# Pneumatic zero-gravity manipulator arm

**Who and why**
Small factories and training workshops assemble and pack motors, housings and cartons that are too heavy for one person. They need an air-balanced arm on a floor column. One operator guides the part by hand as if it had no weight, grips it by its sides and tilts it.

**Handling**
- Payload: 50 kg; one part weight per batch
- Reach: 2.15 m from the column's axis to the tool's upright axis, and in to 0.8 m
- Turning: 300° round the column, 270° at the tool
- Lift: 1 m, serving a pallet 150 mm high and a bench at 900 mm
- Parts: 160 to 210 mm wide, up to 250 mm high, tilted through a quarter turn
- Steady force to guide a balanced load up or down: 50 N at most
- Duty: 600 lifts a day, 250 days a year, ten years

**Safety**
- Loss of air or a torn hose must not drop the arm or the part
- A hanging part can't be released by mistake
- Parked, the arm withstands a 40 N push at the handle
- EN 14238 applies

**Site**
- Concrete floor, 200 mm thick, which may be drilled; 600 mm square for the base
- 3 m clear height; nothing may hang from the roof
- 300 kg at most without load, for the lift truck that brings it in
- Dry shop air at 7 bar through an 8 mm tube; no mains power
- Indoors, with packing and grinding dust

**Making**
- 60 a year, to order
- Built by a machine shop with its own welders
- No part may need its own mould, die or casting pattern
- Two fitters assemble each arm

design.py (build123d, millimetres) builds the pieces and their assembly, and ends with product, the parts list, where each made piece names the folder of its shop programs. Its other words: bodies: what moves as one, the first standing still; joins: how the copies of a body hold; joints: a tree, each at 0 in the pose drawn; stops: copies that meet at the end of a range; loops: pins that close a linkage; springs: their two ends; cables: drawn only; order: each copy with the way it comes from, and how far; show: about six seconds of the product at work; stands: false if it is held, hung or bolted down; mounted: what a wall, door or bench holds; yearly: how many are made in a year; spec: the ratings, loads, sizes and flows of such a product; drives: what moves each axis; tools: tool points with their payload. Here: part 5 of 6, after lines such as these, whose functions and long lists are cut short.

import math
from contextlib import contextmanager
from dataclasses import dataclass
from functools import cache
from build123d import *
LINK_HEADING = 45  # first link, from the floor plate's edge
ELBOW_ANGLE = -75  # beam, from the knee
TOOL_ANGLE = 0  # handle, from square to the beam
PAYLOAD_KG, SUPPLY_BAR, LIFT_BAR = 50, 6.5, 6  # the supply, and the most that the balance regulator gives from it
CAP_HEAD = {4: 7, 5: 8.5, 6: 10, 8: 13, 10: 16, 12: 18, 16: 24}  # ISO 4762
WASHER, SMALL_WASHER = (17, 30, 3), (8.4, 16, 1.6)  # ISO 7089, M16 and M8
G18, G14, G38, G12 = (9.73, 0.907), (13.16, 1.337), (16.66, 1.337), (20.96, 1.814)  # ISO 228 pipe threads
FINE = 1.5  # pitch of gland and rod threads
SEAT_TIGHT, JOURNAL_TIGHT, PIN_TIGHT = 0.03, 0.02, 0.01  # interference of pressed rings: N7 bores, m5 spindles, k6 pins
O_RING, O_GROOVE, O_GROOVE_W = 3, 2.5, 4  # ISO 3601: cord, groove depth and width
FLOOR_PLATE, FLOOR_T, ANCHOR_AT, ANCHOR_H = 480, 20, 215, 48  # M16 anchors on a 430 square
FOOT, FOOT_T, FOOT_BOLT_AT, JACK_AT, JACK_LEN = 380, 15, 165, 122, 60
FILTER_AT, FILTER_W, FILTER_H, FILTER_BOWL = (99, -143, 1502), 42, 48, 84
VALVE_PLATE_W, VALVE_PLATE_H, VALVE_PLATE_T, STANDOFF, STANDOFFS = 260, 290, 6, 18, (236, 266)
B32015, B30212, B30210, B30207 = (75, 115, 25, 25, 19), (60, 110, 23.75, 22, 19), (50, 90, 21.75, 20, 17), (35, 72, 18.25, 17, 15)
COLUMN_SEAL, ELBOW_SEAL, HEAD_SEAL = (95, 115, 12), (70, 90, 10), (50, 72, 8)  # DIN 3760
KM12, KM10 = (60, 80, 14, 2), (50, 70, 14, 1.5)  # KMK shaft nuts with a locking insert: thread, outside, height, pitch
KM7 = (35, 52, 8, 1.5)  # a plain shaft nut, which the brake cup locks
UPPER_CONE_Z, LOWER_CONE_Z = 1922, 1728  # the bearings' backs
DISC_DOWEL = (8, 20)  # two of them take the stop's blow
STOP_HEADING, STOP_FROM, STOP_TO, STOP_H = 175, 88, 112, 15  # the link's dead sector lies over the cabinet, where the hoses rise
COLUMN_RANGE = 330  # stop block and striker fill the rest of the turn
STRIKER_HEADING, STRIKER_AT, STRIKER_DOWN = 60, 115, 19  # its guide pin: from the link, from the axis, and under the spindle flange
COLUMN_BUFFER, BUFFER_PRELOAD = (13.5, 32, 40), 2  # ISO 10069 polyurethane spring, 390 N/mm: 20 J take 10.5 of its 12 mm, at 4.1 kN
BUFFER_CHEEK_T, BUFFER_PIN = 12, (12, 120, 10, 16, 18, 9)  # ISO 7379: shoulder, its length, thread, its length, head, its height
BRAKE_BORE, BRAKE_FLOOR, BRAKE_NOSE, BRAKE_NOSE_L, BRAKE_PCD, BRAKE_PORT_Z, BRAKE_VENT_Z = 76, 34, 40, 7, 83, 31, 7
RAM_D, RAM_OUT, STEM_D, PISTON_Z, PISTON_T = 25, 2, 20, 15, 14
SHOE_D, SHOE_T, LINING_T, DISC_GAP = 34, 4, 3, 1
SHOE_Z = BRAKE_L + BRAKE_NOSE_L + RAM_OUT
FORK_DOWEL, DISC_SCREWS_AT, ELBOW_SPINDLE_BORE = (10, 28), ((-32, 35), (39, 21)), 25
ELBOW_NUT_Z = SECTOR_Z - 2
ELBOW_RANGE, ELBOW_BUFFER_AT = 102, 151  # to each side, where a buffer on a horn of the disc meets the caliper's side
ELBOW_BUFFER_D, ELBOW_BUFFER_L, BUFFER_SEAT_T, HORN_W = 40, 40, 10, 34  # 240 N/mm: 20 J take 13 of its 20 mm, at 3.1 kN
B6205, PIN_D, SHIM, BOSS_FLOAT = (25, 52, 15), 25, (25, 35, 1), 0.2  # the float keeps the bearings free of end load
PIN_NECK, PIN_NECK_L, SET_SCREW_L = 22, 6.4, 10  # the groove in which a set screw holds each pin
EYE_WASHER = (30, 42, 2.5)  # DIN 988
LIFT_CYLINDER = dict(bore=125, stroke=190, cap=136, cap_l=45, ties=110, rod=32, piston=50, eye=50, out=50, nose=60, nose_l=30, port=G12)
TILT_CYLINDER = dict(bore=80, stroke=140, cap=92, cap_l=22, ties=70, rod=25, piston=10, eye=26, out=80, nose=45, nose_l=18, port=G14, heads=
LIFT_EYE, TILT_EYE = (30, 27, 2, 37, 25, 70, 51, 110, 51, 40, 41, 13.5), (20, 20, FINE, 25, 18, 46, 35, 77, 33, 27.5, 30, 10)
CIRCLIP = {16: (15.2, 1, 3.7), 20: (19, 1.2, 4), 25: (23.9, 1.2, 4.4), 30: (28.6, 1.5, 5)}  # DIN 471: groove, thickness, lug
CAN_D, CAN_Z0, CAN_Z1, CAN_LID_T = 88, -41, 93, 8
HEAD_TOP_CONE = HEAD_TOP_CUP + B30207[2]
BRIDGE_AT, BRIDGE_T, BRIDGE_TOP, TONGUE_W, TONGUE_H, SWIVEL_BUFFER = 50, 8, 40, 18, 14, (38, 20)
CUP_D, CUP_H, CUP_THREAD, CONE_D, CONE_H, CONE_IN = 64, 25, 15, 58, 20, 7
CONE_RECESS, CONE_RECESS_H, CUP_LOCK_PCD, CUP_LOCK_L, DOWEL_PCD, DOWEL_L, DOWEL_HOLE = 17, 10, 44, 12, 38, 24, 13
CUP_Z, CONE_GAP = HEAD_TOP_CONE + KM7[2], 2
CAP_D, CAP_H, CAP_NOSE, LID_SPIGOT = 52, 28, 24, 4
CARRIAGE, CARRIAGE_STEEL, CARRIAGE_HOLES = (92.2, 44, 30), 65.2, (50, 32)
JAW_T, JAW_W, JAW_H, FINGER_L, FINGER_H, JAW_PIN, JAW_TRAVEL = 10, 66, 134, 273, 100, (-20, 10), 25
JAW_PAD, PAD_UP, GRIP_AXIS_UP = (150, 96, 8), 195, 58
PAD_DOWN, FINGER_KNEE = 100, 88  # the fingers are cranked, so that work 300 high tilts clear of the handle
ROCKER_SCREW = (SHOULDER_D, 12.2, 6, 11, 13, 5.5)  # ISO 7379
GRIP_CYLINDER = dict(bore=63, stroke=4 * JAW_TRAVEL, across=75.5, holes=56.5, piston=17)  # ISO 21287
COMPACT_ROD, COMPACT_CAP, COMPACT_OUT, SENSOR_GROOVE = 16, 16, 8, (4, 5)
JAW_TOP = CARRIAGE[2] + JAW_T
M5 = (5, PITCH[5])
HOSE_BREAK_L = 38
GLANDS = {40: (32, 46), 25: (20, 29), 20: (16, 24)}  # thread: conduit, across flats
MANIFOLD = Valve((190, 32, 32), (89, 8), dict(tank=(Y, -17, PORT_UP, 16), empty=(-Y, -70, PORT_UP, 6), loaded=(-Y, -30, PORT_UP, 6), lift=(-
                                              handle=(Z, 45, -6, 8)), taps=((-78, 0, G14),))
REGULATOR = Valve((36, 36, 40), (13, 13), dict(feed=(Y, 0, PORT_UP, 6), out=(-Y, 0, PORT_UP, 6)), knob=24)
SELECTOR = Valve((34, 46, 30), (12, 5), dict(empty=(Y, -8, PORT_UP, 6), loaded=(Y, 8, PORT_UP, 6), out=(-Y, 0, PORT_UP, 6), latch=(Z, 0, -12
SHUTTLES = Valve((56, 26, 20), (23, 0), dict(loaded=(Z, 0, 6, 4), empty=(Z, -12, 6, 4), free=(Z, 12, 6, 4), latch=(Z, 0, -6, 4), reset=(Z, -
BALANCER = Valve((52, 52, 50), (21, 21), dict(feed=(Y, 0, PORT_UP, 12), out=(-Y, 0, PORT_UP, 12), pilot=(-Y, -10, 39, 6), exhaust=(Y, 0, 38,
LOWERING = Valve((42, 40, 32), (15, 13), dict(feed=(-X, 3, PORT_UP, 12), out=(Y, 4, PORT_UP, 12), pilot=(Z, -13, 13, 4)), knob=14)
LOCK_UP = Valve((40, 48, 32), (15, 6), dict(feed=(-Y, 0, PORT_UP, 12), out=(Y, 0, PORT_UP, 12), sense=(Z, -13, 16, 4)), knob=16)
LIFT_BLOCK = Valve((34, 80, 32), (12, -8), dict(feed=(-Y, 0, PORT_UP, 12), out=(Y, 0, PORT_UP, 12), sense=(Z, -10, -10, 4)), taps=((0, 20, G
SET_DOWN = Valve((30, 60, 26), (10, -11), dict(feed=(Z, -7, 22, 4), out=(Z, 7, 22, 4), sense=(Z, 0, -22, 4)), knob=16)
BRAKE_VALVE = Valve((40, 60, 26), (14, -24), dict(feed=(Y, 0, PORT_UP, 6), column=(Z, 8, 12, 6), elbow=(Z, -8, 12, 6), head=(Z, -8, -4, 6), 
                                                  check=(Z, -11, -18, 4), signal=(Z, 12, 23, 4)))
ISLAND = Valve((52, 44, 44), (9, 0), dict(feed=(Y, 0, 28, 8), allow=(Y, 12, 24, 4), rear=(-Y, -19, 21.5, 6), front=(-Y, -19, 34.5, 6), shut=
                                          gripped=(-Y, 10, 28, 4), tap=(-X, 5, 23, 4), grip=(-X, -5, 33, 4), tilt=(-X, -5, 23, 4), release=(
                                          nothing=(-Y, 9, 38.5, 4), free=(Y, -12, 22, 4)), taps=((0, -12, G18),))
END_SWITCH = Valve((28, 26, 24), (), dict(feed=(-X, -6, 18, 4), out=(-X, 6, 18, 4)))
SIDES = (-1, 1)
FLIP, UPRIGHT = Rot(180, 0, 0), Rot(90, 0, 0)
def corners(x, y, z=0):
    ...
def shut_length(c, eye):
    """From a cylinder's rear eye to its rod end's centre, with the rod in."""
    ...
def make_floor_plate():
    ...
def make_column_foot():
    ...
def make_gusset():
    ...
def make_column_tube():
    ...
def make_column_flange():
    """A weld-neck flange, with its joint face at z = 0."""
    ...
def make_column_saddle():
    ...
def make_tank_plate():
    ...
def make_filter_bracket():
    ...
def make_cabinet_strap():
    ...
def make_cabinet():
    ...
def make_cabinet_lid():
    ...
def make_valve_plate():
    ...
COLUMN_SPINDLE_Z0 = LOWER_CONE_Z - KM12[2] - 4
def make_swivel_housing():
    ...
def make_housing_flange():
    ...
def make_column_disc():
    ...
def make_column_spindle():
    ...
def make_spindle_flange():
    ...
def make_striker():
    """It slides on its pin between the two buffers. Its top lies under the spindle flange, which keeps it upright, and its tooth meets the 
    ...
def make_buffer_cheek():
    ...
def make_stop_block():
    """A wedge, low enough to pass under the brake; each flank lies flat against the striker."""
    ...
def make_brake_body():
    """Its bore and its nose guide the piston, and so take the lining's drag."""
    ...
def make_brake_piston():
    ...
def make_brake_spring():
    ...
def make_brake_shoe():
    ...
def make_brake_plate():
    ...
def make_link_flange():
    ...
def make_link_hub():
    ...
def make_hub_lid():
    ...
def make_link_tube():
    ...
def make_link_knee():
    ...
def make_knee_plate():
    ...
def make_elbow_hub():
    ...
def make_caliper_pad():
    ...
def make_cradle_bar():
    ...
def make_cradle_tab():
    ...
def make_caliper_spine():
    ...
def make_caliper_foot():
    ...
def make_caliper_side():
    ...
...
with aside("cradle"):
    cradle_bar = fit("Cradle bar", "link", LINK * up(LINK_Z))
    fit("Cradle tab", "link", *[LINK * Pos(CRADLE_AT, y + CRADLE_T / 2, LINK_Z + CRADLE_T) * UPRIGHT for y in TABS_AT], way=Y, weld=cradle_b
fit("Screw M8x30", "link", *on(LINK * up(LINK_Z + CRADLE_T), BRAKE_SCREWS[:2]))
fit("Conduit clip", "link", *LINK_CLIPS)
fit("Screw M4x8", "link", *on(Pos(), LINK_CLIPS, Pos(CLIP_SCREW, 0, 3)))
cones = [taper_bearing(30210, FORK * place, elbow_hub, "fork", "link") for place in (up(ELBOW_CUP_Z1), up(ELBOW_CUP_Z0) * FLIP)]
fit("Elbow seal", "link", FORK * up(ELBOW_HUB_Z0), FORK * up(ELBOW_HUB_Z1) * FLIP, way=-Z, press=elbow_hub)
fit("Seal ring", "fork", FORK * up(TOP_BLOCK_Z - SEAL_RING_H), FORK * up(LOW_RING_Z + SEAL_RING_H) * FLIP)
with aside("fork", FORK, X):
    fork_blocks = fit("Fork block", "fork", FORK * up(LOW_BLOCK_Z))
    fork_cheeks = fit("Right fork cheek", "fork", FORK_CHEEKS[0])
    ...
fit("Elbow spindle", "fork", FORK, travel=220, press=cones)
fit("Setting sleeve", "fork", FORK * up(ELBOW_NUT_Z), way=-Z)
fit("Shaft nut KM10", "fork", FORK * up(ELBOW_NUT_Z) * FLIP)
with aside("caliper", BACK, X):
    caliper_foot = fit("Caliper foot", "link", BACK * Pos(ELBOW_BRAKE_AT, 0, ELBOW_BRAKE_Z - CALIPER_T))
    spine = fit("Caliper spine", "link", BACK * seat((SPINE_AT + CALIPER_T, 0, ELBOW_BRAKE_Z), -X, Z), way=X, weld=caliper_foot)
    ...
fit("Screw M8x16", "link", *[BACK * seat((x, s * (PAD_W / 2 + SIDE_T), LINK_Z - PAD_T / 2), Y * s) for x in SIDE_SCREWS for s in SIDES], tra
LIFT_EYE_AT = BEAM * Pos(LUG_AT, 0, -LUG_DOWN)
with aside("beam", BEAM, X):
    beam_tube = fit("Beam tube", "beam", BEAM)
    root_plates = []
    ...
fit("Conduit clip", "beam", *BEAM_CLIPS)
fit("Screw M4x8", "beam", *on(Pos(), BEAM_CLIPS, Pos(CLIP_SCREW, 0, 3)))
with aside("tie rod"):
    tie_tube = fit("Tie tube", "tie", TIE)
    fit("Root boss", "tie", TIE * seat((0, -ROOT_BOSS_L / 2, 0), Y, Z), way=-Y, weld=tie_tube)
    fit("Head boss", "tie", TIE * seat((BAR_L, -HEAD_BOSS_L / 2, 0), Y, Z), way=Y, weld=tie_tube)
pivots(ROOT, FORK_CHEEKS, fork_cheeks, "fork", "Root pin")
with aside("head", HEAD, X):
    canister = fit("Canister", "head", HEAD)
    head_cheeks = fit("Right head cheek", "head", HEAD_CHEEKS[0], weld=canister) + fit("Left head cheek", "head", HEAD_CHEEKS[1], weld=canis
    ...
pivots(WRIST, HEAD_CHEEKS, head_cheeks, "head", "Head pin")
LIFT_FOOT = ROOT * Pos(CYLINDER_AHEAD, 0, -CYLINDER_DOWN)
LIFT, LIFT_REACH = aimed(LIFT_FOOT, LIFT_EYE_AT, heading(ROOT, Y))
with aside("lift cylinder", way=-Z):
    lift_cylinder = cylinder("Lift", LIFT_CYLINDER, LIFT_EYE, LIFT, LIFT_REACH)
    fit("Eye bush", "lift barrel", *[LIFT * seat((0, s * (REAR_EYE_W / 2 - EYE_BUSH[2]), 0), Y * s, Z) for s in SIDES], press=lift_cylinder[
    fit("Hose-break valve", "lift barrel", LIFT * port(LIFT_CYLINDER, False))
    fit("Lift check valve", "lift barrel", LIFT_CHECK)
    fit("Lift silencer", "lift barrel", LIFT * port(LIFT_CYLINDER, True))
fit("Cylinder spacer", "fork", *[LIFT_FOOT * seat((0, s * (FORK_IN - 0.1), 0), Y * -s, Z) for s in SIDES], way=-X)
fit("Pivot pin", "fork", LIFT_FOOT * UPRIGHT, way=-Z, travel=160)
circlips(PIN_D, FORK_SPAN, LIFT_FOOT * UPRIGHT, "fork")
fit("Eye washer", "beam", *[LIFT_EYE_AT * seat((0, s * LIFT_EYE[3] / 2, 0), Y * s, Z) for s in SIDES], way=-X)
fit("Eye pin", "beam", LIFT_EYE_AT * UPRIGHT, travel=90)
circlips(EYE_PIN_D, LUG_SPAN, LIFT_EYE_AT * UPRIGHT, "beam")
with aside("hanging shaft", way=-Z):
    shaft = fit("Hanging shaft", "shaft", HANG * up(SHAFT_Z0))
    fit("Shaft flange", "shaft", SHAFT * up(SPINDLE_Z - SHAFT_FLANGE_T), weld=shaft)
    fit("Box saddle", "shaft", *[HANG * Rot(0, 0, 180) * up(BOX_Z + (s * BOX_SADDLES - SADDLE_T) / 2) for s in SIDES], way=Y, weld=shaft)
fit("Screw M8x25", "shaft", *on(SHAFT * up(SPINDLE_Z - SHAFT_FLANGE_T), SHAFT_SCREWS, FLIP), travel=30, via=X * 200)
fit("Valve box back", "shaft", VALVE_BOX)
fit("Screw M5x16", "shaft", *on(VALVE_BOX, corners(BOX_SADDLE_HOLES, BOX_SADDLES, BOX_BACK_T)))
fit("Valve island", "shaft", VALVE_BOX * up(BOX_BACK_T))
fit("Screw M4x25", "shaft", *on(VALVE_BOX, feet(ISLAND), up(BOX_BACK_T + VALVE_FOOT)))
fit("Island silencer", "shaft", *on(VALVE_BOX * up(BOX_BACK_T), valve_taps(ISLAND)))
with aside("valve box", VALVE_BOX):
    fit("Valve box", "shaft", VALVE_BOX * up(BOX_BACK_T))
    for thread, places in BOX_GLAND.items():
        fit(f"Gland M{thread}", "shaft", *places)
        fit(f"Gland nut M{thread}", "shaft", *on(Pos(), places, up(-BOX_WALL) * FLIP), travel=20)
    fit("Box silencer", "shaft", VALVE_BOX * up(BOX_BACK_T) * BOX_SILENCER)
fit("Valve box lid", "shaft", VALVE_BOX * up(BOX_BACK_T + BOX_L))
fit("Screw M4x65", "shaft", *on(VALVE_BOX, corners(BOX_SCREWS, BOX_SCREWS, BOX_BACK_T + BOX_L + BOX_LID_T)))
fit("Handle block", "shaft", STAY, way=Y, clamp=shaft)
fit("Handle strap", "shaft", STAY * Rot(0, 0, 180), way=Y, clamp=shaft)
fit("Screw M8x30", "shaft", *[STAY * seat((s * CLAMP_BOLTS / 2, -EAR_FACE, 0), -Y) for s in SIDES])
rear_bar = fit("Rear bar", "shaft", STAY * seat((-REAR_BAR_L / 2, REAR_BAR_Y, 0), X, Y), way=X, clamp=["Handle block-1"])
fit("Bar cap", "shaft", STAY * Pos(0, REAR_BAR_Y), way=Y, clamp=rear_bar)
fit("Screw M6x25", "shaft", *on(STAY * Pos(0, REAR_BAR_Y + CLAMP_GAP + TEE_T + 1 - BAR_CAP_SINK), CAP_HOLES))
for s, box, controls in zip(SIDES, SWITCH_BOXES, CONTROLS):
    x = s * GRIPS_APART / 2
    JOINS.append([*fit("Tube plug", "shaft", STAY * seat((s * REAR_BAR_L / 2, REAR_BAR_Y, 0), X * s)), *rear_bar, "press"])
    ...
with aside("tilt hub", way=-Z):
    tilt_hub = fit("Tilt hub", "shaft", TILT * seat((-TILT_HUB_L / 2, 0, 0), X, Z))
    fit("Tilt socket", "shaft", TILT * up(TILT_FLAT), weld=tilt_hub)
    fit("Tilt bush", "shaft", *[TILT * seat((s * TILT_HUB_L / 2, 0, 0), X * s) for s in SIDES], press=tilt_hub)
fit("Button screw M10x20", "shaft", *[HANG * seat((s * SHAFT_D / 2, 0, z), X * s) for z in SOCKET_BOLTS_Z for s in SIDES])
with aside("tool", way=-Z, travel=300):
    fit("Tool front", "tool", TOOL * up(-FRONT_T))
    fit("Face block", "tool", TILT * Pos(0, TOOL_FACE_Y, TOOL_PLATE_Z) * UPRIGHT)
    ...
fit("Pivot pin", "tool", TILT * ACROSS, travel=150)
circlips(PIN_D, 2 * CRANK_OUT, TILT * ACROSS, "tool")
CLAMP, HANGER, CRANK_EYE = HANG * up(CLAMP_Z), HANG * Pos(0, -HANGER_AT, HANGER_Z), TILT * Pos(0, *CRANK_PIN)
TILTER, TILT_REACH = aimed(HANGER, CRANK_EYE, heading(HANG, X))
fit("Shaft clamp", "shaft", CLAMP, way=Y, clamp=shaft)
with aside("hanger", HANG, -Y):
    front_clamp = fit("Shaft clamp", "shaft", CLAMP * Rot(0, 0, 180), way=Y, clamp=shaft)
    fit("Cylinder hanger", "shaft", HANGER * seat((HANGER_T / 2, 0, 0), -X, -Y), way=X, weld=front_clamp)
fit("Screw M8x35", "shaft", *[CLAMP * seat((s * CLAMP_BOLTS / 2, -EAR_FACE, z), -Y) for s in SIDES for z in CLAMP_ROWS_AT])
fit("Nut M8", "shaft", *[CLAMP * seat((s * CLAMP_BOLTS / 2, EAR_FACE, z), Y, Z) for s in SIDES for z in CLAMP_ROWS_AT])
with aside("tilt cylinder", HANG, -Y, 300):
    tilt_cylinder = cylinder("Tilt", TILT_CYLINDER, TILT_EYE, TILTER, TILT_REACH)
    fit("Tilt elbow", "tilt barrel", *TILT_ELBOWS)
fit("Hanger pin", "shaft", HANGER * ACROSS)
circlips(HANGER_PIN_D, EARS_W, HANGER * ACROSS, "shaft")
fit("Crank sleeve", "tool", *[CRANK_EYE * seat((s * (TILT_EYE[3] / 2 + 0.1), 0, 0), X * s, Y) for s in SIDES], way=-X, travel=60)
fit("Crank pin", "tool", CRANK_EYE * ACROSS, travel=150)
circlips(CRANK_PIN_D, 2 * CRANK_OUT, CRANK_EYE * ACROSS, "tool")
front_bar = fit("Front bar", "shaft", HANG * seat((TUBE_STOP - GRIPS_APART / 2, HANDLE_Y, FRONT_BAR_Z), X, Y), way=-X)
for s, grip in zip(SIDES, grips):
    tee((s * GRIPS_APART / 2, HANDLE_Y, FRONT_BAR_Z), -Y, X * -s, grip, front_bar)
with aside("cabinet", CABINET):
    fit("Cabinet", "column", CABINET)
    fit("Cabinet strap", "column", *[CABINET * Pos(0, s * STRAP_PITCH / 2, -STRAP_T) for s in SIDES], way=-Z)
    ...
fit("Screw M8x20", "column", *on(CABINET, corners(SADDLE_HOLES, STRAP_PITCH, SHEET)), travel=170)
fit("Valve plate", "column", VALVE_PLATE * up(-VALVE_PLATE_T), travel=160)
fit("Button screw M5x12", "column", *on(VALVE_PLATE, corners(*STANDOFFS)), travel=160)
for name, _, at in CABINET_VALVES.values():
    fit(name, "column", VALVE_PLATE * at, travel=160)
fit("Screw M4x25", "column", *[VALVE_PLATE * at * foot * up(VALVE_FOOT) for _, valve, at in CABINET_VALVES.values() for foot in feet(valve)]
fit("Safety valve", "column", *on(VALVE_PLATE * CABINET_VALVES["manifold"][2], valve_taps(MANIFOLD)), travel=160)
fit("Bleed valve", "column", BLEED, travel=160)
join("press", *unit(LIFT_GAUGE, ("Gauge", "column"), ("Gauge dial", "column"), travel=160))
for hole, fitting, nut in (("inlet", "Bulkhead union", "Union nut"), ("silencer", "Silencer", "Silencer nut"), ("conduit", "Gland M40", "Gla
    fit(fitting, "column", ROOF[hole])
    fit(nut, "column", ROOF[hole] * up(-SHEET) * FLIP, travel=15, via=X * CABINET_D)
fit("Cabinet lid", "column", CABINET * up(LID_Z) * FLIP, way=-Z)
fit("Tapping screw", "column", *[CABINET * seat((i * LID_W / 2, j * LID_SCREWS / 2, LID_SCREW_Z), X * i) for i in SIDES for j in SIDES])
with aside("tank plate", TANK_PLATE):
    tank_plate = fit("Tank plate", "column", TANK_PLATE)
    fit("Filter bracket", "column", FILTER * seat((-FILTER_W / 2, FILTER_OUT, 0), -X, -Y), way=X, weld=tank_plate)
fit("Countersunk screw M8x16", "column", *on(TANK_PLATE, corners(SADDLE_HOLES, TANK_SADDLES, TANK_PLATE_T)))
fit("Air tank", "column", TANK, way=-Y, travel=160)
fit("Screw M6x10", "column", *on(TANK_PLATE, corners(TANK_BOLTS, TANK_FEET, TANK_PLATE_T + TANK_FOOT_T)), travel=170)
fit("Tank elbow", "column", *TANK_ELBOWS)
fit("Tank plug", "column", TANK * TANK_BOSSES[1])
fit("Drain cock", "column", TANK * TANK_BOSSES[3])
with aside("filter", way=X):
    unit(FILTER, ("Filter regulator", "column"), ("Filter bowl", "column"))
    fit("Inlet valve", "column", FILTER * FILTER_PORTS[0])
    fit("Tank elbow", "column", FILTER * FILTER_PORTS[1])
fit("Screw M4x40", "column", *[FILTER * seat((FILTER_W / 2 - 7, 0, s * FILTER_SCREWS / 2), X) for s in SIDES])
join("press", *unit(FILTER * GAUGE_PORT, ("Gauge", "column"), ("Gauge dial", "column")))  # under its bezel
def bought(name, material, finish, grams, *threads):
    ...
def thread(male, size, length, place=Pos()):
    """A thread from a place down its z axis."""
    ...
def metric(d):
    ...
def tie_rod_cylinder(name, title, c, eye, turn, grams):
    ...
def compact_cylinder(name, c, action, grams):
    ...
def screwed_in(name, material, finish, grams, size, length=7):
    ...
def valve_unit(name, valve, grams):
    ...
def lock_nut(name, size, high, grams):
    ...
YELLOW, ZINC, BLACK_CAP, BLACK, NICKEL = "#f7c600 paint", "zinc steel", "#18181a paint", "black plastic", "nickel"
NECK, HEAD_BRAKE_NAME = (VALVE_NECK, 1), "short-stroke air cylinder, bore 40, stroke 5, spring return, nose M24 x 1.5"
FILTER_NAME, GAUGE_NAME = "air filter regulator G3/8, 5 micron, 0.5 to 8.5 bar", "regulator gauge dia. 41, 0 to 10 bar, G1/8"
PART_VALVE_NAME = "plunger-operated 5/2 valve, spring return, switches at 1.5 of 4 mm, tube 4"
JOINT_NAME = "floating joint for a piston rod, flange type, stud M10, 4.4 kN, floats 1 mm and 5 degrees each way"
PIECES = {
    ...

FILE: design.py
    **{name: {"bought": f"ORING {bore - 2 * O_GROOVE:g}x{O_RING}"} for name, bore in (("Piston ring", BRAKE_BORE), ("Ram ring", RAM_D))},
    "Tapping screw": {"bought": "TAPPING 4.2x13"},
    "Outer ring 6205": {"bought": "BEARING 6205"},
    "Inner ring 6205": {"bought": "BEARING 6205"},
    **{f"{part} {number}": bought(f"taper roller bearing {number}, {size[0]} x {size[1]} x {size[2]}", "steel", "steel", grams)
       for number, size, masses in ((32015, B32015, (260, 650)), (30212, B30212, (290, 590)), (30210, B30210, (178, 362)), (30207, B30207, (106, 214))) for part, grams in zip(("Cup", "Cone"), masses)},
    **{f"{name} seal": bought("rotary shaft seal {} x {} x {}, type A, nbr".format(*size), "rubber NBR", "black rubber", grams)
       for name, size, grams in (("Column", COLUMN_SEAL, 80), ("Elbow", ELBOW_SEAL, 55), ("Head", HEAD_SEAL, 35))},
    **{f"Shaft nut {name}": bought(f"shaft nut with locking insert KMK {name[2:]}, M{size[0]} x {size[3]}", "steel", "steel", grams, thread(False, (size[0], size[3]), size[2], FLIP))
       for name, size, grams in (("KM12", KM12, 210), ("KM10", KM10, 180))},
    "Shaft nut KM7": bought("shaft nut KM 7, M35 x 1.5", "steel", "steel", 60, thread(False, (KM7[0], KM7[3]), KM7[2], FLIP)),
    **{f"Circlip {d}": bought(f"shaft circlip DIN 471 {d} x {thick}, groove {groove} x {thick + 0.1:.1f}", "spring steel", "blackened steel", round(d * d / 300, 1)) | {"flexible": True}
       for d, (groove, thick, _) in CIRCLIP.items()},
    "End cover": bought("sealing end cover 110 x 12, nbr", "rubber NBR", "black rubber", 90),
    "Shim ring": bought("shim ring 25 x 35 x 1, steel, DIN 988", "steel", "steel", 3.7),
    "Eye washer": bought("support washer 30 x 42 x 2.5, DIN 988", "steel", ZINC, 13),
    "Eye bush": bought("wrapped composite bush 25 x 28 x 25", "steel", "bronze", 23),
    "Tilt bush": bought("flanged sintered bush 25 x 32 x 25, flange 39 x 3.5", "sintered bronze", "bronze", 61),
    "Shoulder screw": screwed_in("shoulder screw 8 x 12, M6, ISO 7379, 12.9", "steel", "blackened steel", 12, metric(6), 11),
    "Buffer pin": screwed_in("shoulder screw 12 x 120, M10, ISO 7379, 12.9", "steel", "blackened steel", 132, metric(10), BUFFER_PIN[3]),
    "Column buffer": bought("polyurethane spring 32 x 13.5 x 40, 90 Shore A, ISO 10069", "polyurethane rubber", "black rubber", 32),
    "Elbow buffer": screwed_in("rubber stop buffer 40 x 40, 70 Shore A, steel plate with one stud M8", "rubber NR", "black rubber", 80, metric(8), BUFFER_SEAT_T),
    "Floating joint": bought(JOINT_NAME, "steel", "blackened steel", 140),
    "Floating stud": bought(JOINT_NAME, "steel", "blackened steel", 65, thread(True, metric(10), 14, up(-JAW_T))),
    "Shelf bush": bought("ribbed rubber grommet for a 50 mm hole in 10 mm plate", "rubber EPDM", "black rubber", 8),
    "Standoff": bought("brass spacer M5 x 18, tapped through", "brass", "brass", 6.1, thread(False, metric(5), STANDOFF, FLIP)),
    "Rail": bought("profile rail 20, 400 long", "steel", "steel", 880),
    "Carriage": bought("ball carriage for profile rail 20, long, 21.2 kN", "steel", "steel", 390, *[thread(False, metric(5), 7, place) for place in corners(*CARRIAGE_HOLES, CARRIAGE[2])]),
    "Brake lining": bought("moulded holding-brake lining, friction 0.5, disc 34 x 3", "phenolic", "#3a3632 plastic", 5),
    "Conduit clip": bought("saddle clip for conduit 32, one M4 hole", "PA6", BLACK, 6),
    "Knurled screw": screwed_in("knurled thumb screw M5 x 20, DIN 464", "steel", "blackened steel", 17, M5, 20),
    "Tube plug": bought("tube end plug for tube dia. 25 x 1-2.5", "LDPE", BLACK, 2.4) | {"flexible": True},
    **tie_rod_cylinder("Lift", "low-friction tie-rod air cylinder, bore 125, stroke 190, rubber cushions, rear eye bored 28, 10 bar", LIFT_CYLINDER, LIFT_EYE, 0, (2400, 2100, 1900, 3100, 90, 850, 278)),
    **tie_rod_cylinder("Tilt", "short-build tie-rod air cylinder, bore 80, stroke 140, rear clevis, 10 bar", TILT_CYLINDER, TILT_EYE, TILT_PORTS, (690, 800, 590, 1110, 35, 286, 94)),
    **compact_cylinder("Grip", GRIP_CYLINDER, "double-acting", (1350, 290)),
    "Head brake cylinder": bought(HEAD_BRAKE_NAME, "aluminium", BLACK_CAP, 95, thread(True, (CAP_NOSE, FINE), CAN_LID_T + LID_SPIGOT - 1), thread(False, G18, 7.5, CAP_PORT)),
    "Head brake piston": bought(HEAD_BRAKE_NAME, "steel", "chrome", 55, thread(False, metric(8), 14, up(CAP_ROD_Z) * FLIP)),
    "Brake elbow": screwed_in("push-in elbow M5, tube 6", "brass", NICKEL, 7, M5, 5),
    "Grip elbow": screwed_in("push-in elbow with meter-out flow control G1/8, tube 6", "brass", NICKEL, 18, G18),
    "Straight fitting": screwed_in("straight push-in connector G1/8, tube 6", "brass", NICKEL, 8, G18),
    "Tilt elbow": screwed_in("push-in elbow with meter-out flow control G1/4, tube 6", "brass", NICKEL, 32, G14),
    "Tank elbow": screwed_in("push-in elbow G3/8, tube 16", "brass", "#dcdcd8 plastic", 58, G38),
    "Lift check valve": screwed_in("pilot-operated check valve G1/2 with manual override, tube 12, pilot tube 4", "aluminium", BLACK_CAP, 130, G12),
    "Grip check valve": screwed_in("pilot-operated check valve with meter-out flow control G1/8, tube 6, pilot tube 4", "brass", NICKEL, 32, G18),
    "Grip tee": bought("plug-in tee connector, stem 6, tubes 6 and 4", "PBT", BLACK, 6),
    "Hose-break valve": bought("in-line air fuse G1/2, shuts at 400 l/min out of the cylinder, resets itself", "aluminium", "aluminium", 50, thread(True, G12, 10), thread(False, G12, 12, up(HOSE_BREAK_L))),
    "Vent plug": screwed_in("flat sintered silencer M5", "brass", "brass", 3, M5, 5),
    "Island silencer": screwed_in("flat sintered silencer G1/8", "brass", "brass", 6, G18),
    "Box silencer": screwed_in("exhaust throttle with sintered silencer G1/8", "brass", "brass", 18, G18),
    "Lift silencer": screwed_in("exhaust throttle with sintered silencer G1/2", "brass", "brass", 55, G12),
    "Bleed valve": screwed_in("needle bleed valve with sintered outlet G1/8", "brass", "brass", 25, G18),
    "Safety valve": screwed_in("safety valve G1/4 with test ring, 8 bar", "brass", "brass", 60, G14),
    "Silencer": screwed_in("bulkhead exhaust throttle with sintered silencer G3/8, slotted needle, push-in for tube 12", "brass", "brass", 34, G38),
    "Tank plug": screwed_in("hexagon blanking plug G3/8", "brass", NICKEL, 32, G38),
    "Drain cock": screwed_in("drain cock G3/8", "brass", "brass", 40, G38),
    "Inlet valve": screwed_in("hand slide valve with elbow and check valve, G3/8, tube 8", "brass", NICKEL, 130, G38),
    "Bulkhead union": screwed_in("bulkhead push-in union M28 x 1.5, tube 16", "brass", NICKEL, 95, (28, FINE), 14),
    **{f"Gland M{d}": screwed_in(f"conduit gland M{d} x 1.5 for conduit {conduit}", "PA6", BLACK, round(d * d / 40), (d, FINE), 10) for d, (conduit, _) in GLANDS.items()},
    "Gland nut M40": lock_nut("hex lock nut M40x1.5, 46 across flats, 5 high", (40, FINE), 5, 24),
    "Gland nut M25": lock_nut("hex lock nut M25x1.5, 30 across flats, 3.5 high", (25, FINE), 3.5, 8),
    "Gland nut M20": lock_nut("hex lock nut M20x1.5, 24 across flats, 3 high", (20, FINE), 3, 5),
    "Union nut": lock_nut("hex lock nut M28x1.5, 32 across flats, 4 high", (28, FINE), 4, 9),
    "Silencer nut": lock_nut("hex lock nut G3/8, 22 across flats, 4.5 high", G38, 4.5, 8),
    "Air tank": bought("air receiver 5 litres, 10 bar, four ports G3/8", "steel", "#84868c paint", 3400, *[thread(False, G38, 10, place) for place in TANK_BOSSES]),
    "Filter regulator": bought(FILTER_NAME, "aluminium", BLACK_CAP, 210, *[thread(False, G38, 10, place) for place in FILTER_PORTS], thread(False, G18, 10, GAUGE_PORT),
                               thread(False, (BOWL_THREAD, FINE), 5, up(-FILTER_H / 2) * FLIP)),
    "Filter bowl": bought(FILTER_NAME, "aluminium", "#a8a8a4 paint", 70, thread(True, (BOWL_THREAD, FINE), 4.5, up(4.5 - FILTER_H / 2))),
    "Gauge": screwed_in(GAUGE_NAME, "steel", BLACK_CAP, 50, G18, 8),
    "Gauge dial": bought(GAUGE_NAME, "aluminium", "white paint", 5),
    "Manifold": valve_unit("air manifold, inlet 16, outlets 12, 8, three 6 and G1/4", MANIFOLD, 420),
    "Pilot regulator": valve_unit("precision air regulator, 0.1 to 8 bar, tube 6", REGULATOR, 140),
    "Selector valve": valve_unit("3/2 impulse selector valve, two air pilots, detented, tube 6", SELECTOR, 100),
    "Shuttle block": valve_unit("two shuttle valves (OR elements) on a sub-base, tube 4", SHUTTLES, 70),
    "Balance regulator": valve_unit("air-piloted precision regulator, 1000 l/min in and out, tube 12", BALANCER, 350),
    "Lowering valve": valve_unit("air-piloted 2/2 valve, normally shut, spring return, with a bypass throttle, tube 12", LOWERING, 140),
    "Lock-up valve": valve_unit("lock-up valve, shuts when the sensed pressure falls under its setting, 1.4 to 7 bar, tube 12", LOCK_UP, 170),
    "Lift block": valve_unit("in-line port block, tube 12, with two taps G1/8 and one for tube 4", LIFT_BLOCK, 190),
    "Set-down valve": valve_unit("3/2 pressure sequence valve, passes while the sensed pressure is under its setting, 1.8 to 8 bar, tube 4", SET_DOWN, 120),
    "Brake valve": valve_unit("air-piloted 5/2 valve, spring return, on a sub-base with a fivefold outlet, tubes 6 and 4", BRAKE_VALVE, 140),
    "Valve island": valve_unit("air-piloted valve island: 5/3 closed centre; 5/2 impulse valve with AND element, OR element and threshold sensor", ISLAND, 260),
    "Part valve": bought(PART_VALVE_NAME, "aluminium", "aluminium", 55),
    "Part plunger": bought(PART_VALVE_NAME, "steel", NICKEL, 15),
    "End switch": valve_unit("pneumatic proximity switch, 3/2 normally shut, with a clip for the cylinder's groove, tube 4", END_SWITCH, 35),
    **{name: bought(f"{title}, neck M12 x 1, through feed, tube 4", "aluminium", "aluminium", 42, thread(True, NECK, 7, up(7)))
       for name, title in (("Lever valve", "miniature 3/2 panel valve, spring return"), ("Toggle valve", "miniature 5/2 panel valve, detented"), ("Indicator body", "miniature air pressure indicator"))},
    "Load toggle valve": bought("miniature 5/2 panel valve, detented, neck M12 x 1, a feed of its own for each outlet, tube 4", "aluminium", "aluminium", 42, thread(True, NECK, 7, up(7))),
    **{name: bought(f"{name.lower()} head for a panel neck M12 x 1", "zinc", finish, grams, thread(False, NECK, 8, FLIP))
       for name, finish, grams in (("Thumb lever", NICKEL, 42), ("Toggle", NICKEL, 12), ("Indicator", BLACK, 8))},
}
PIECES["Column spindle"]["threads"] = [thread(True, (KM12[0], KM12[3]), LOWER_CONE_Z + 1 - COLUMN_SPINDLE_Z0, up(LOWER_CONE_Z + 1))]
PIECES["Elbow spindle"]["threads"] = [thread(True, (KM10[0], KM10[3]), ELBOW_NUT_Z + 2 - ELBOW_SPINDLE_Z0, up(ELBOW_NUT_Z + 2))]
PIECES["Head spindle"]["threads"] = [thread(True, (KM7[0], KM7[3]), HEAD_SPINDLE_Z1 - HEAD_TOP_CONE + 1, up(HEAD_SPINDLE_Z1))]
PIECES["Brake shoe"]["threads"] = [thread(True, metric(10), 9.5, up(-2.5))]
PIECES["Brake piston"]["threads"] = [thread(False, metric(10), 14, up(SHOE_Z))]
PIECES["Brake cup"]["threads"] = [thread(False, (KM7[0], KM7[3]), CUP_THREAD, FLIP)]


# ================================================================ motion
def hinge(name, fixed, moves, place, axis, **more):
    return {"name": name, "type": "hinge", "on": fixed, "moves": moves, "at": spot(place), "axis": heading(place, axis), **more}


def slide(name, fixed, moves, place, axis, **more):
    return {**hinge(name, fixed, moves, place, axis, **more), "type": "slide"}


def loop(one, other, place, axis):
    return {"between": [one, other], "at": spot(place), "axis": heading(place, axis)}


def stops(joint, ends, *pairs):
    return [{"joint": joint, "at": end, "between": pair} for end, pair in zip(ends, pairs)]


def thrust(bore, rod=0, spring=0, efficiency=0.9, bar=SUPPLY_BAR):
    """A piston's force in newtons, after its seals' friction."""
    return round(efficiency * math.pi / 4 * (bore**2 - rod**2) * bar / 10 - spring)


def moment(force, place, pivot):
    """A cylinder's torque about a pivot, in N m."""
    return round(force * (pivot.position - place.position).cross(Vector(heading(place))).length / 1000)


def stroke_ends(c, eye, pivot, foot, tip):
    """How far a cylinder turns its lever from the pose, with the rod in and with the rod out."""
    a, b = ((place.position - pivot.position).length for place in (foot, tip))
    angle = lambda length: math.degrees(math.acos((a * a + b * b - length * length) / (2 * a * b)))
    return [math.trunc(10 * (angle(shut_length(c, eye) + out) - angle((tip.position - foot.position).length))) / 10 for out in (0, c["stroke"])]


def socket(elbow):
    high, reach = elbow_sizes("tank")
    return spot(elbow, reach - 4, 0, high)


def air(inlet, outlet):
    return {"of": "air", "bar": SUPPLY_BAR, "in": inlet, "out": outlet, "bore": 6}


SWIVEL_RANGE = 180 - math.degrees(math.atan(SWIVEL_BUFFER[0] / 2 / BRIDGE_AT) + math.asin(CAP_HEAD[8] / math.hypot(SWIVEL_BUFFER[0], 2 * BRIDGE_AT)))
COLUMN_ENDS = [STOP_HEADING - LINK_HEADING - STRIKER_HEADING - 180 + s * COLUMN_RANGE / 2 for s in SIDES]
ELBOW_ENDS = [s * ELBOW_RANGE - ELBOW_ANGLE for s in SIDES]
SWIVEL_ENDS = [round(s * SWIVEL_RANGE - TOOL_ANGLE, 2) for s in SIDES]
LIFT_ENDS = stroke_ends(LIFT_CYLINDER, LIFT_EYE, ROOT, LIFT_FOOT, LIFT_EYE_AT)
TILT_ENDS = stroke_ends(TILT_CYLINDER, TILT_EYE, TILT, HANGER, CRANK_EYE)
DISC_ENDS, CONE_ENDS, RETURN_SPRING = [0, DISC_GAP], [0, CONE_GAP], 40
LIFT_TORQUE, TILT_TORQUE = moment(thrust(LIFT_CYLINDER["bore"], efficiency=0.97, bar=LIFT_BAR), LIFT, ROOT), moment(thrust(TILT_CYLINDER["bore"]), TILTER, TILT)
GRIP_FORCE = thrust(GRIP_CYLINDER["bore"], COMPACT_ROD)
WORK_POINT = spot(TOOL, y=PAD_DOWN, z=JAW_TOP + PAD_UP)


if __name__ == "__main__":
    assembly = Compound(children=[
        *[place * make_stud(16, ANCHOR_H) for place in PLACES["Anchor stud"]],  # Anchor stud
        *[place * make_floor_plate() for place in PLACES["Floor plate"]],  # Floor plate
        *[place * make_washer(*WASHER) for place in PLACES["Washer M16"]],  # Washer M16
        *[place * make_column_foot() for place in PLACES["Column foot"]],  # Column foot
        *[place * make_column_tube() for place in PLACES["Column tube"]],  # Column tube
        *[place * make_gusset() for place in PLACES["Gusset"]],  # Gusset
        *[place * make_column_flange() for place in PLACES["Column flange"]],  # Column flange
        *[place * make_column_saddle() for place in PLACES["Column saddle"]],  # Column saddle
        *[place * make_cap_screw(12, JACK_LEN) for place in PLACES["Jack screw"]],  # Jack screw
        *[place * make_washer(*WASHER) for place in PLACES["Foot washer"]],  # Foot washer
        *[place * make_cap_screw(16, 35) for place in PLACES["Foot bolt"]],  # Foot bolt
        *[place * make_swivel_housing() for place in PLACES["Swivel housing"]],  # Swivel housing
        *[place * make_housing_flange() for place in PLACES["Housing flange"]],  # Housing flange
        *[place * make_bearing_cup(B32015) for place in PLACES["Cup 32015"]],  # Cup 32015
        *[place * make_bearing_cone(B32015) for place in PLACES["Cone 32015"]],  # Cone 32015
        *[place * make_bearing_cup(B30212) for place in PLACES["Cup 30212"]],  # Cup 30212
        *[place * make_bearing_cone(B30212) for place in PLACES["Cone 30212"]],  # Cone 30212
        *[place * make_lip_seal(COLUMN_SEAL) for place in PLACES["Column seal"]],  # Column seal
        *[place * make_column_spindle() for place in PLACES["Column spindle"]],  # Column spindle
        *[place * make_shaft_nut(KM12) for place in PLACES["Shaft nut KM12"]],  # Shaft nut KM12
        *[place * make_set_screw(8, 8) for place in PLACES["Key plug"]],  # Key plug
        *[place * make_end_cover() for place in PLACES["End cover"]],  # End cover
        *[place * make_column_disc() for place in PLACES["Column disc"]],  # Column disc
        *[place * make_stop_block() for place in PLACES["Stop block"]],  # Stop block
        *[place * make_washer(*COLUMN_BUFFER) for place in PLACES["Column buffer"]],  # Column buffer
        *[place * make_stud(DISC_DOWEL[0] + PIN_TIGHT, DISC_DOWEL[1]) for place in PLACES["Disc dowel"]],  # Disc dowel
        *[place * make_spindle_flange() for place in PLACES["Spindle flange"]],  # Spindle flange
        *[place * make_striker() for place in PLACES["Striker"]],  # Striker

        *[place * make_buffer_cheek() for place in PLACES["Buffer cheek"]],  # Buffer cheek
        *[place * make_shoulder_screw(BUFFER_PIN) for place in PLACES["Buffer pin"]],  # Buffer pin
        *[place * make_link_flange() for place in PLACES["Link flange"]],  # Link flange
        *[place * make_link_hub() for place in PLACES["Link hub"]],  # Link hub
        *[place * make_hub_lid() for place in PLACES["Hub lid"]],  # Hub lid
        *[place * make_link_tube() for place in PLACES["Link tube"]],  # Link tube
        *[place * make_knee_plate() for place in PLACES["Knee plate"]],  # Knee plate
        *[place * make_link_knee() for place in PLACES["Link knee"]],  # Link knee
        *[place * make_elbow_buffer() for place in PLACES["Elbow buffer"]],  # Elbow buffer
        *[place * make_elbow_hub() for place in PLACES["Elbow hub"]],  # Elbow hub
        *[place * make_caliper_pad() for place in PLACES["Caliper pad"]],  # Caliper pad
        *[place * make_brake_body() for place in PLACES["Brake body"]],  # Brake body
        *[place * make_brake_piston() for place in PLACES["Brake piston"]],  # Brake piston
        *[place * make_elbow("brake") for place in PLACES["Brake elbow"]],  # Brake elbow
        *[place * make_o_ring(BRAKE_BORE) for place in PLACES["Piston ring"]],  # Piston ring
        *[place * make_o_ring(RAM_D) for place in PLACES["Ram ring"]],  # Ram ring
        *[place * make_brake_spring() for place in PLACES["Brake spring"]],  # Brake spring
        *[place * make_brake_plate() for place in PLACES["Brake plate"]],  # Brake plate
        *[place * make_brake_shoe() for place in PLACES["Brake shoe"]],  # Brake shoe
        *[place * make_brake_lining() for place in PLACES["Brake lining"]],  # Brake lining
        *[place * make_plug(M5[0], 8, 7) for place in PLACES["Vent plug"]],  # Vent plug
        *[place * make_cradle_bar() for place in PLACES["Cradle bar"]],  # Cradle bar
        *[place * make_cradle_tab() for place in PLACES["Cradle tab"]],  # Cradle tab
        *[place * make_conduit_clip() for place in PLACES["Conduit clip"]],  # Conduit clip
        *[place * make_bearing_cup(B30210) for place in PLACES["Cup 30210"]],  # Cup 30210
        *[place * make_bearing_cone(B30210) for place in PLACES["Cone 30210"]],  # Cone 30210
        *[place * make_lip_seal(ELBOW_SEAL) for place in PLACES["Elbow seal"]],  # Elbow seal
        *[place * make_seal_ring() for place in PLACES["Seal ring"]],  # Seal ring
        *[place * make_fork_block() for place in PLACES["Fork block"]],  # Fork block
        *[place * make_stud(FORK_DOWEL[0] + PIN_TIGHT, FORK_DOWEL[1]) for place in PLACES["Fork dowel"]],  # Fork dowel
        *[place * make_right_fork_cheek() for place in PLACES["Right fork cheek"]],  # Right fork cheek
        *[place * make_left_fork_cheek() for place in PLACES["Left fork cheek"]],  # Left fork cheek
        *[place * make_elbow_disc() for place in PLACES["Elbow disc"]],  # Elbow disc
        *[place * make_buffer_seat() for place in PLACES["Buffer seat"]],  # Buffer seat
        *[place * make_elbow_spindle() for place in PLACES["Elbow spindle"]],  # Elbow spindle
        *[place * make_setting_sleeve() for place in PLACES["Setting sleeve"]],  # Setting sleeve
        *[place * make_shaft_nut(KM10) for place in PLACES["Shaft nut KM10"]],  # Shaft nut KM10
        *[place * make_caliper_foot() for place in PLACES["Caliper foot"]],  # Caliper foot
        *[place * make_caliper_spine() for place in PLACES["Caliper spine"]],  # Caliper spine
        *[place * make_caliper_side() for place in PLACES["Caliper side"]],  # Caliper side
        *[place * make_beam_tube() for place in PLACES["Beam tube"]],  # Beam tube
        *[place * make_root_plate() for place in PLACES["Root plate"]],  # Root plate
        *[place * make_root_boss() for place in PLACES["Root boss"]],  # Root boss
        *[place * make_head_boss() for place in PLACES["Head boss"]],  # Head boss
        *[place * make_beam_lug() for place in PLACES["Beam lug"]],  # Beam lug
        *[place * make_tie_tube() for place in PLACES["Tie tube"]],  # Tie tube
        *[place * make_washer(*SHIM) for place in PLACES["Shim ring"]],  # Shim ring
        *[place * make_root_pin() for place in PLACES["Root pin"]],  # Root pin
        *[place * make_set_screw(6, SET_SCREW_L) for place in PLACES["Set screw"]],  # Set screw
        *[place * make_ball_bearing_outer() for place in PLACES["Outer ring 6205"]],  # Outer ring 6205
        *[place * make_ball_bearing_inner() for place in PLACES["Inner ring 6205"]],  # Inner ring 6205
        *[place * make_bearing_cover() for place in PLACES["Bearing cover"]],  # Bearing cover
        *[place * make_canister() for place in PLACES["Canister"]],  # Canister
        *[place * make_right_head_cheek() for place in PLACES["Right head cheek"]],  # Right head cheek
        *[place * make_left_head_cheek() for place in PLACES["Left head cheek"]],  # Left head cheek
        *[place * make_head_bridge() for place in PLACES["Head bridge"]],  # Head bridge
        *[place * make_swivel_buffer() for place in PLACES["Swivel buffer"]],  # Swivel buffer
        *[place * make_bearing_cup(B30207) for place in PLACES["Cup 30207"]],  # Cup 30207
        *[place * make_bearing_cone(B30207) for place in PLACES["Cone 30207"]],  # Cone 30207
        *[place * make_lip_seal(HEAD_SEAL) for place in PLACES["Head seal"]],  # Head seal
        *[place * make_head_spindle() for place in PLACES["Head spindle"]],  # Head spindle
        *[place * make_shaft_nut(KM7) for place in PLACES["Shaft nut KM7"]],  # Shaft nut KM7
        *[place * make_brake_cup() for place in PLACES["Brake cup"]],  # Brake cup
        *[place * make_set_screw(5, CUP_LOCK_L) for place in PLACES["Cup lock screw"]],  # Cup lock screw
        *[place * make_canister_lid() for place in PLACES["Canister lid"]],  # Canister lid
        *[place * make_stud(8 + PIN_TIGHT, DOWEL_L) for place in PLACES["Dowel pin"]],  # Dowel pin
        *[place * make_head_brake_body() for place in PLACES["Head brake cylinder"]],  # Head brake cylinder
        *[place * make_head_brake_rod() for place in PLACES["Head brake piston"]],  # Head brake piston
        *[place * make_brake_cone() for place in PLACES["Brake cone"]],  # Brake cone
        *[place * make_washer(*SMALL_WASHER) for place in PLACES["Washer M8"]],  # Washer M8
        *[place * make_straight_fitting() for place in PLACES["Straight fitting"]],  # Straight fitting
        *[place * make_head_pin() for place in PLACES["Head pin"]],  # Head pin
        *[place * make_lift_rear_cap() for place in PLACES["Lift rear cap"]],  # Lift rear cap
        *[place * cylinder_barrel(LIFT_CYLINDER) for place in PLACES["Lift barrel"]],  # Lift barrel
        *[place * cylinder_cap(LIFT_CYLINDER, True, 0) for place in PLACES["Lift front cap"]],  # Lift front cap
        *[place * cylinder_rod(LIFT_CYLINDER, LIFT_EYE) for place in PLACES["Lift rod"]],  # Lift rod
        *[place * make_nut(LIFT_EYE[1], *LIFT_EYE[10:]) for place in PLACES["Lift rod nut"]],  # Lift rod nut
        *[place * make_rod_end(LIFT_EYE) for place in PLACES["Lift rod end"]],  # Lift rod end
        *[place * make_rod_end_ball(LIFT_EYE) for place in PLACES["Lift rod end ball"]],  # Lift rod end ball
        *[place * make_check_valve("lift") for place in PLACES["Lift check valve"]],  # Lift check valve
        *[place * make_eye_bush() for place in PLACES["Eye bush"]],  # Eye bush
        *[place * make_hose_break_valve() for place in PLACES["Hose-break valve"]],  # Hose-break valve
        *[place * make_needle_valve(G12[0], 24, 10) for place in PLACES["Lift silencer"]],  # Lift silencer
        *[place * make_cylinder_spacer() for place in PLACES["Cylinder spacer"]],  # Cylinder spacer
        *[place * make_pivot_pin() for place in PLACES["Pivot pin"]],  # Pivot pin
        *[place * make_circlip(25) for place in PLACES["Circlip 25"]],  # Circlip 25
        *[place * make_washer(*EYE_WASHER) for place in PLACES["Eye washer"]],  # Eye washer
        *[place * make_eye_pin() for place in PLACES["Eye pin"]],  # Eye pin
        *[place * make_circlip(30) for place in PLACES["Circlip 30"]],  # Circlip 30
        *[place * make_hanging_shaft() for place in PLACES["Hanging shaft"]],  # Hanging shaft
        *[place * make_shaft_flange() for place in PLACES["Shaft flange"]],  # Shaft flange
        *[place * make_box_saddle() for place in PLACES["Box saddle"]],  # Box saddle
        *[place * make_valve_box_back() for place in PLACES["Valve box back"]],  # Valve box back
        *[place * make_valve_block(ISLAND) for place in PLACES["Valve island"]],  # Valve island
        *[place * make_plug(G18[0], 12, 7) for place in PLACES["Island silencer"]],  # Island silencer
        *[place * make_valve_box() for place in PLACES["Valve box"]],  # Valve box
        *[place * make_needle_valve(G18[0], 12, 16) for place in PLACES["Box silencer"]],  # Box silencer
        *[place * make_gland(40) for place in PLACES["Gland M40"]],  # Gland M40
        *[place * make_nut(40, 46, 5) for place in PLACES["Gland nut M40"]],  # Gland nut M40
        *[place * make_gland(25) for place in PLACES["Gland M25"]],  # Gland M25
        *[place * make_nut(25, 30, 3.5) for place in PLACES["Gland nut M25"]],  # Gland nut M25
        *[place * make_gland(20) for place in PLACES["Gland M20"]],  # Gland M20
        *[place * make_nut(20, 24, 3) for place in PLACES["Gland nut M20"]],  # Gland nut M20
        *[place * make_valve_box_lid() for place in PLACES["Valve box lid"]],  # Valve box lid
        *[place * make_handle_block() for place in PLACES["Handle block"]],  # Handle block
        *[place * make_handle_strap() for place in PLACES["Handle strap"]],  # Handle strap
        *[place * make_rear_bar() for place in PLACES["Rear bar"]],  # Rear bar
        *[place * make_bar_cap() for place in PLACES["Bar cap"]],  # Bar cap
        *[place * make_tube_plug() for place in PLACES["Tube plug"]],  # Tube plug
        *[place * make_handle_stay() for place in PLACES["Handle stay"]],  # Handle stay
        *[place * make_tee_clamp() for place in PLACES["Tee clamp"]],  # Tee clamp
        *[place * make_tee_cap() for place in PLACES["Tee cap"]],  # Tee cap
        *[place * make_switch_box() for place in PLACES["Switch box"]],  # Switch box
        *[place * make_switch_box_cover() for place in PLACES["Switch box cover"]],  # Switch box cover
        *[place * make_panel_valve() for place in PLACES["Lever valve"]],  # Lever valve
        *[place * make_thumb_lever() for place in PLACES["Thumb lever"]],  # Thumb lever
        *[place * make_panel_valve() for place in PLACES["Toggle valve"]],  # Toggle valve
        *[place * make_panel_valve() for place in PLACES["Load toggle valve"]],  # Load toggle valve
        *[place * make_toggle() for place in PLACES["Toggle"]],  # Toggle
        *[place * make_switch_box_cap() for place in PLACES["Switch box cap"]],  # Switch box cap
        *[place * make_box_clamp() for place in PLACES["Box clamp"]],  # Box clamp
        *[place * make_handle_grip() for place in PLACES["Handle grip"]],  # Handle grip
        *[place * make_panel_valve() for place in PLACES["Indicator body"]],  # Indicator body
        *[place * make_indicator() for place in PLACES["Indicator"]],  # Indicator
        *[place * make_tilt_hub() for place in PLACES["Tilt hub"]],  # Tilt hub
        *[place * make_tilt_socket() for place in PLACES["Tilt socket"]],  # Tilt socket
        *[place * make_flanged_bush() for place in PLACES["Tilt bush"]],  # Tilt bush
        *[place * make_tool_front() for place in PLACES["Tool front"]],  # Tool front
        *[place * make_face_block() for place in PLACES["Face block"]],  # Face block
        *[place * make_rail() for place in PLACES["Rail"]],  # Rail
        *[place * make_rocker_post() for place in PLACES["Rocker post"]],  # Rocker post
        *[place * make_rocker() for place in PLACES["Rocker"]],  # Rocker
        *[place * make_shoulder_screw(ROCKER_SCREW) for place in PLACES["Shoulder screw"]],  # Shoulder screw
        *[place * make_carriage() for place in PLACES["Carriage"]],  # Carriage
        *[place * make_jaw_base() for place in PLACES["Jaw base"]],  # Jaw base
        *[place * make_jaw_finger() for place in PLACES["Jaw finger"]],  # Jaw finger
        *[place * make_jaw_rib() for place in PLACES["Jaw rib"]],  # Jaw rib
        *[place * make_rocker_link() for place in PLACES["Rocker link"]],  # Rocker link
        *[place * compact_body(GRIP_CYLINDER) for place in PLACES["Grip cylinder"]],  # Grip cylinder
        *[place * compact_rod(GRIP_CYLINDER) for place in PLACES["Grip piston"]],  # Grip piston
        *[place * make_flow_control("grip") for place in PLACES["Grip elbow"]],  # Grip elbow
        *[place * make_plug_tee() for place in PLACES["Grip tee"]],  # Grip tee
        *[place * make_check_valve("grip") for place in PLACES["Grip check valve"]],  # Grip check valve
        *[place * make_end_switch() for place in PLACES["End switch"]],  # End switch
        *[place * make_floating_joint() for place in PLACES["Floating joint"]],  # Floating joint
        *[place * make_floating_stud() for place in PLACES["Floating stud"]],  # Floating stud
        *[place * make_jaw_pad() for place in PLACES["Jaw pad"]],  # Jaw pad
        *[place * make_part_valve() for place in PLACES["Part valve"]],  # Part valve
        *[place * make_part_plunger() for place in PLACES["Part plunger"]],  # Part plunger
        *[place * make_tool_shelf() for place in PLACES["Tool shelf"]],  # Tool shelf
        *[place * make_shelf_bush() for place in PLACES["Shelf bush"]],  # Shelf bush
        *[place * make_tool_end() for place in PLACES["Tool end"]],  # Tool end
        *[place * make_knurled_screw() for place in PLACES["Knurled screw"]],  # Knurled screw
        *[place * make_tool_plate() for place in PLACES["Tool plate"]],  # Tool plate
        *[place * make_crank_base() for place in PLACES["Crank base"]],  # Crank base
        *[place * make_crank() for place in PLACES["Crank"]],  # Crank
        *[place * make_shaft_clamp() for place in PLACES["Shaft clamp"]],  # Shaft clamp
        *[place * make_cylinder_hanger() for place in PLACES["Cylinder hanger"]],  # Cylinder hanger
        *[place * make_tilt_rear_cap() for place in PLACES["Tilt rear cap"]],  # Tilt rear cap
        *[place * cylinder_barrel(TILT_CYLINDER) for place in PLACES["Tilt barrel"]],  # Tilt barrel
        *[place * cylinder_cap(TILT_CYLINDER, True, TILT_PORTS) for place in PLACES["Tilt front cap"]],  # Tilt front cap
        *[place * cylinder_rod(TILT_CYLINDER, TILT_EYE) for place in PLACES["Tilt rod"]],  # Tilt rod
        *[place * make_nut(TILT_EYE[1], *TILT_EYE[10:]) for place in PLACES["Tilt rod nut"]],  # Tilt rod nut
        *[place * make_rod_end(TILT_EYE) for place in PLACES["Tilt rod end"]],  # Tilt rod end
        *[place * make_rod_end_ball(TILT_EYE) for place in PLACES["Tilt rod end ball"]],  # Tilt rod end ball
        *[place * make_flow_control("tilt") for place in PLACES["Tilt elbow"]],  # Tilt elbow
        *[place * make_hanger_pin() for place in PLACES["Hanger pin"]],  # Hanger pin
        *[place * make_circlip(16) for place in PLACES["Circlip 16"]],  # Circlip 16
        *[place * make_crank_sleeve() for place in PLACES["Crank sleeve"]],  # Crank sleeve
        *[place * make_crank_pin() for place in PLACES["Crank pin"]],  # Crank pin
        *[place * make_circlip(20) for place in PLACES["Circlip 20"]],  # Circlip 20
        *[place * make_front_bar() for place in PLACES["Front bar"]],  # Front bar
        *[place * make_cabinet() for place in PLACES["Cabinet"]],  # Cabinet
        *[place * make_cabinet_strap() for place in PLACES["Cabinet strap"]],  # Cabinet strap
        *[place * make_standoff() for place in PLACES["Standoff"]],  # Standoff
        *[place * make_valve_plate() for place in PLACES["Valve plate"]],  # Valve plate
        *[place * make_valve_block(MANIFOLD) for place in PLACES["Manifold"]],  # Manifold
        *[place * make_valve_block(REGULATOR) for place in PLACES["Pilot regulator"]],  # Pilot regulator
        *[place * make_valve_block(SELECTOR) for place in PLACES["Selector valve"]],  # Selector valve
        *[place * make_valve_block(SHUTTLES) for place in PLACES["Shuttle block"]],  # Shuttle block
        *[place * make_valve_block(BALANCER) for place in PLACES["Balance regulator"]],  # Balance regulator
        *[place * make_valve_block(LOCK_UP) for place in PLACES["Lock-up valve"]],  # Lock-up valve
        *[place * make_valve_block(LOWERING) for place in PLACES["Lowering valve"]],  # Lowering valve
        *[place * make_valve_block(LIFT_BLOCK) for place in PLACES["Lift block"]],  # Lift block
        *[place * make_valve_block(SET_DOWN) for place in PLACES["Set-down valve"]],  # Set-down valve
        *[place * make_safety_valve() for place in PLACES["Safety valve"]],  # Safety valve
        *[place * make_needle_valve(G18[0], 14, 40) for place in PLACES["Bleed valve"]],  # Bleed valve
        *[place * make_valve_block(BRAKE_VALVE) for place in PLACES["Brake valve"]],  # Brake valve
        *[place * make_bulkhead_union() for place in PLACES["Bulkhead union"]],  # Bulkhead union
        *[place * make_nut(28, 32, 4) for place in PLACES["Union nut"]],  # Union nut
        *[place * make_silencer() for place in PLACES["Silencer"]],  # Silencer
        *[place * make_nut(G38[0], 22, 4.5) for place in PLACES["Silencer nut"]],  # Silencer nut
        *[place * make_cabinet_lid() for place in PLACES["Cabinet lid"]],  # Cabinet lid
        *[place * make_tapping_screw() for place in PLACES["Tapping screw"]],  # Tapping screw
        *[place * make_tank_plate() for place in PLACES["Tank plate"]],  # Tank plate
        *[place * make_filter_bracket() for place in PLACES["Filter bracket"]],  # Filter bracket
        *[place * make_air_tank() for place in PLACES["Air tank"]],  # Air tank
        *[place * make_elbow("tank") for place in PLACES["Tank elbow"]],  # Tank elbow
        *[place * make_plug(G38[0], 19, 12) for place in PLACES["Tank plug"]],  # Tank plug
        *[place * make_drain_cock() for place in PLACES["Drain cock"]],  # Drain cock
        *[place * make_filter_head() for place in PLACES["Filter regulator"]],  # Filter regulator
        *[place * make_filter_bowl() for place in PLACES["Filter bowl"]],  # Filter bowl
        *[place * make_inlet_valve() for place in PLACES["Inlet valve"]],  # Inlet valve
        *[place * make_gauge_case() for place in PLACES["Gauge"]],  # Gauge
        *[place * make_gauge_dial() for place in PLACES["Gauge dial"]],  # Gauge dial
        *[place * make_button_screw(5, 8) for place in PLACES["Button screw M5x8"]],  # Button screw M5x8
        *[place * make_button_screw(5, 12) for place in PLACES["Button screw M5x12"]],  # Button screw M5x12
        *[place * make_button_screw(5, 16) for place in PLACES["Button screw M5x16"]],  # Button screw M5x16
        *[place * make_button_screw(5, 25) for place in PLACES["Button screw M5x25"]],  # Button screw M5x25
        *[place * make_button_screw(6, 20) for place in PLACES["Button screw M6x20"]],  # Button screw M6x20
        *[place * make_button_screw(6, 25) for place in PLACES["Button screw M6x25"]],  # Button screw M6x25
        *[place * make_button_screw(8, 20) for place in PLACES["Button screw M8x20"]],  # Button screw M8x20
        *[place * make_button_screw(10, 20) for place in PLACES["Button screw M10x20"]],  # Button screw M10x20

        *[place * make_countersunk_screw(4, 20) for place in PLACES["Countersunk screw M4x20"]],  # Countersunk screw M4x20
        *[place * make_countersunk_screw(8, 16) for place in PLACES["Countersunk screw M8x16"]],  # Countersunk screw M8x16
        *[place * make_countersunk_screw(8, 30) for place in PLACES["Countersunk screw M8x30"]],  # Countersunk screw M8x30
        *[place * make_nut(8) for place in PLACES["Nut M8"]],  # Nut M8
        *[place * make_nut(10) for place in PLACES["Nut M10"]],  # Nut M10
        *[place * make_nut(12) for place in PLACES["Nut M12"]],  # Nut M12
        *[place * make_nut(16) for place in PLACES["Nut M16"]],  # Nut M16
        *[place * make_cap_screw(4, 8) for place in PLACES["Screw M4x8"]],  # Screw M4x8
        *[place * make_cap_screw(4, 16) for place in PLACES["Screw M4x16"]],  # Screw M4x16
        *[place * make_cap_screw(4, 25) for place in PLACES["Screw M4x25"]],  # Screw M4x25
        *[place * make_cap_screw(4, 40) for place in PLACES["Screw M4x40"]],  # Screw M4x40
        *[place * make_cap_screw(4, 65) for place in PLACES["Screw M4x65"]],  # Screw M4x65
        *[place * make_cap_screw(5, 16) for place in PLACES["Screw M5x16"]],  # Screw M5x16
        *[place * make_cap_screw(5, 20) for place in PLACES["Screw M5x20"]],  # Screw M5x20
        *[place * make_cap_screw(5, 25) for place in PLACES["Screw M5x25"]],  # Screw M5x25
        *[place * make_cap_screw(6, 10) for place in PLACES["Screw M6x10"]],  # Screw M6x10
        *[place * make_cap_screw(6, 16) for place in PLACES["Screw M6x16"]],  # Screw M6x16
        *[place * make_cap_screw(6, 25) for place in PLACES["Screw M6x25"]],  # Screw M6x25
        *[place * make_cap_screw(8, 10) for place in PLACES["Screw M8x10"]],  # Screw M8x10
        *[place * make_cap_screw(8, 16) for place in PLACES["Screw M8x16"]],  # Screw M8x16
        *[place * make_cap_screw(8, 20) for place in PLACES["Screw M8x20"]],  # Screw M8x20
        *[place * make_cap_screw(8, 25) for place in PLACES["Screw M8x25"]],  # Screw M8x25
        *[place * make_cap_screw(8, 30) for place in PLACES["Screw M8x30"]],  # Screw M8x30
        *[place * make_cap_screw(8, 35) for place in PLACES["Screw M8x35"]],  # Screw M8x35
        *[place * make_cap_screw(8, 45) for place in PLACES["Screw M8x45"]],  # Screw M8x45
        *[place * make_cap_screw(8, 50) for place in PLACES["Screw M8x50"]],  # Screw M8x50
        *[place * make_cap_screw(10, 30) for place in PLACES["Screw M10x30"]],  # Screw M10x30
        *[place * make_cap_screw(12, 45) for place in PLACES["Screw M12x45"]],  # Screw M12x45
        *[place * make_cap_screw(12, 50) for place in PLACES["Screw M12x50"]],  # Screw M12x50
    ])
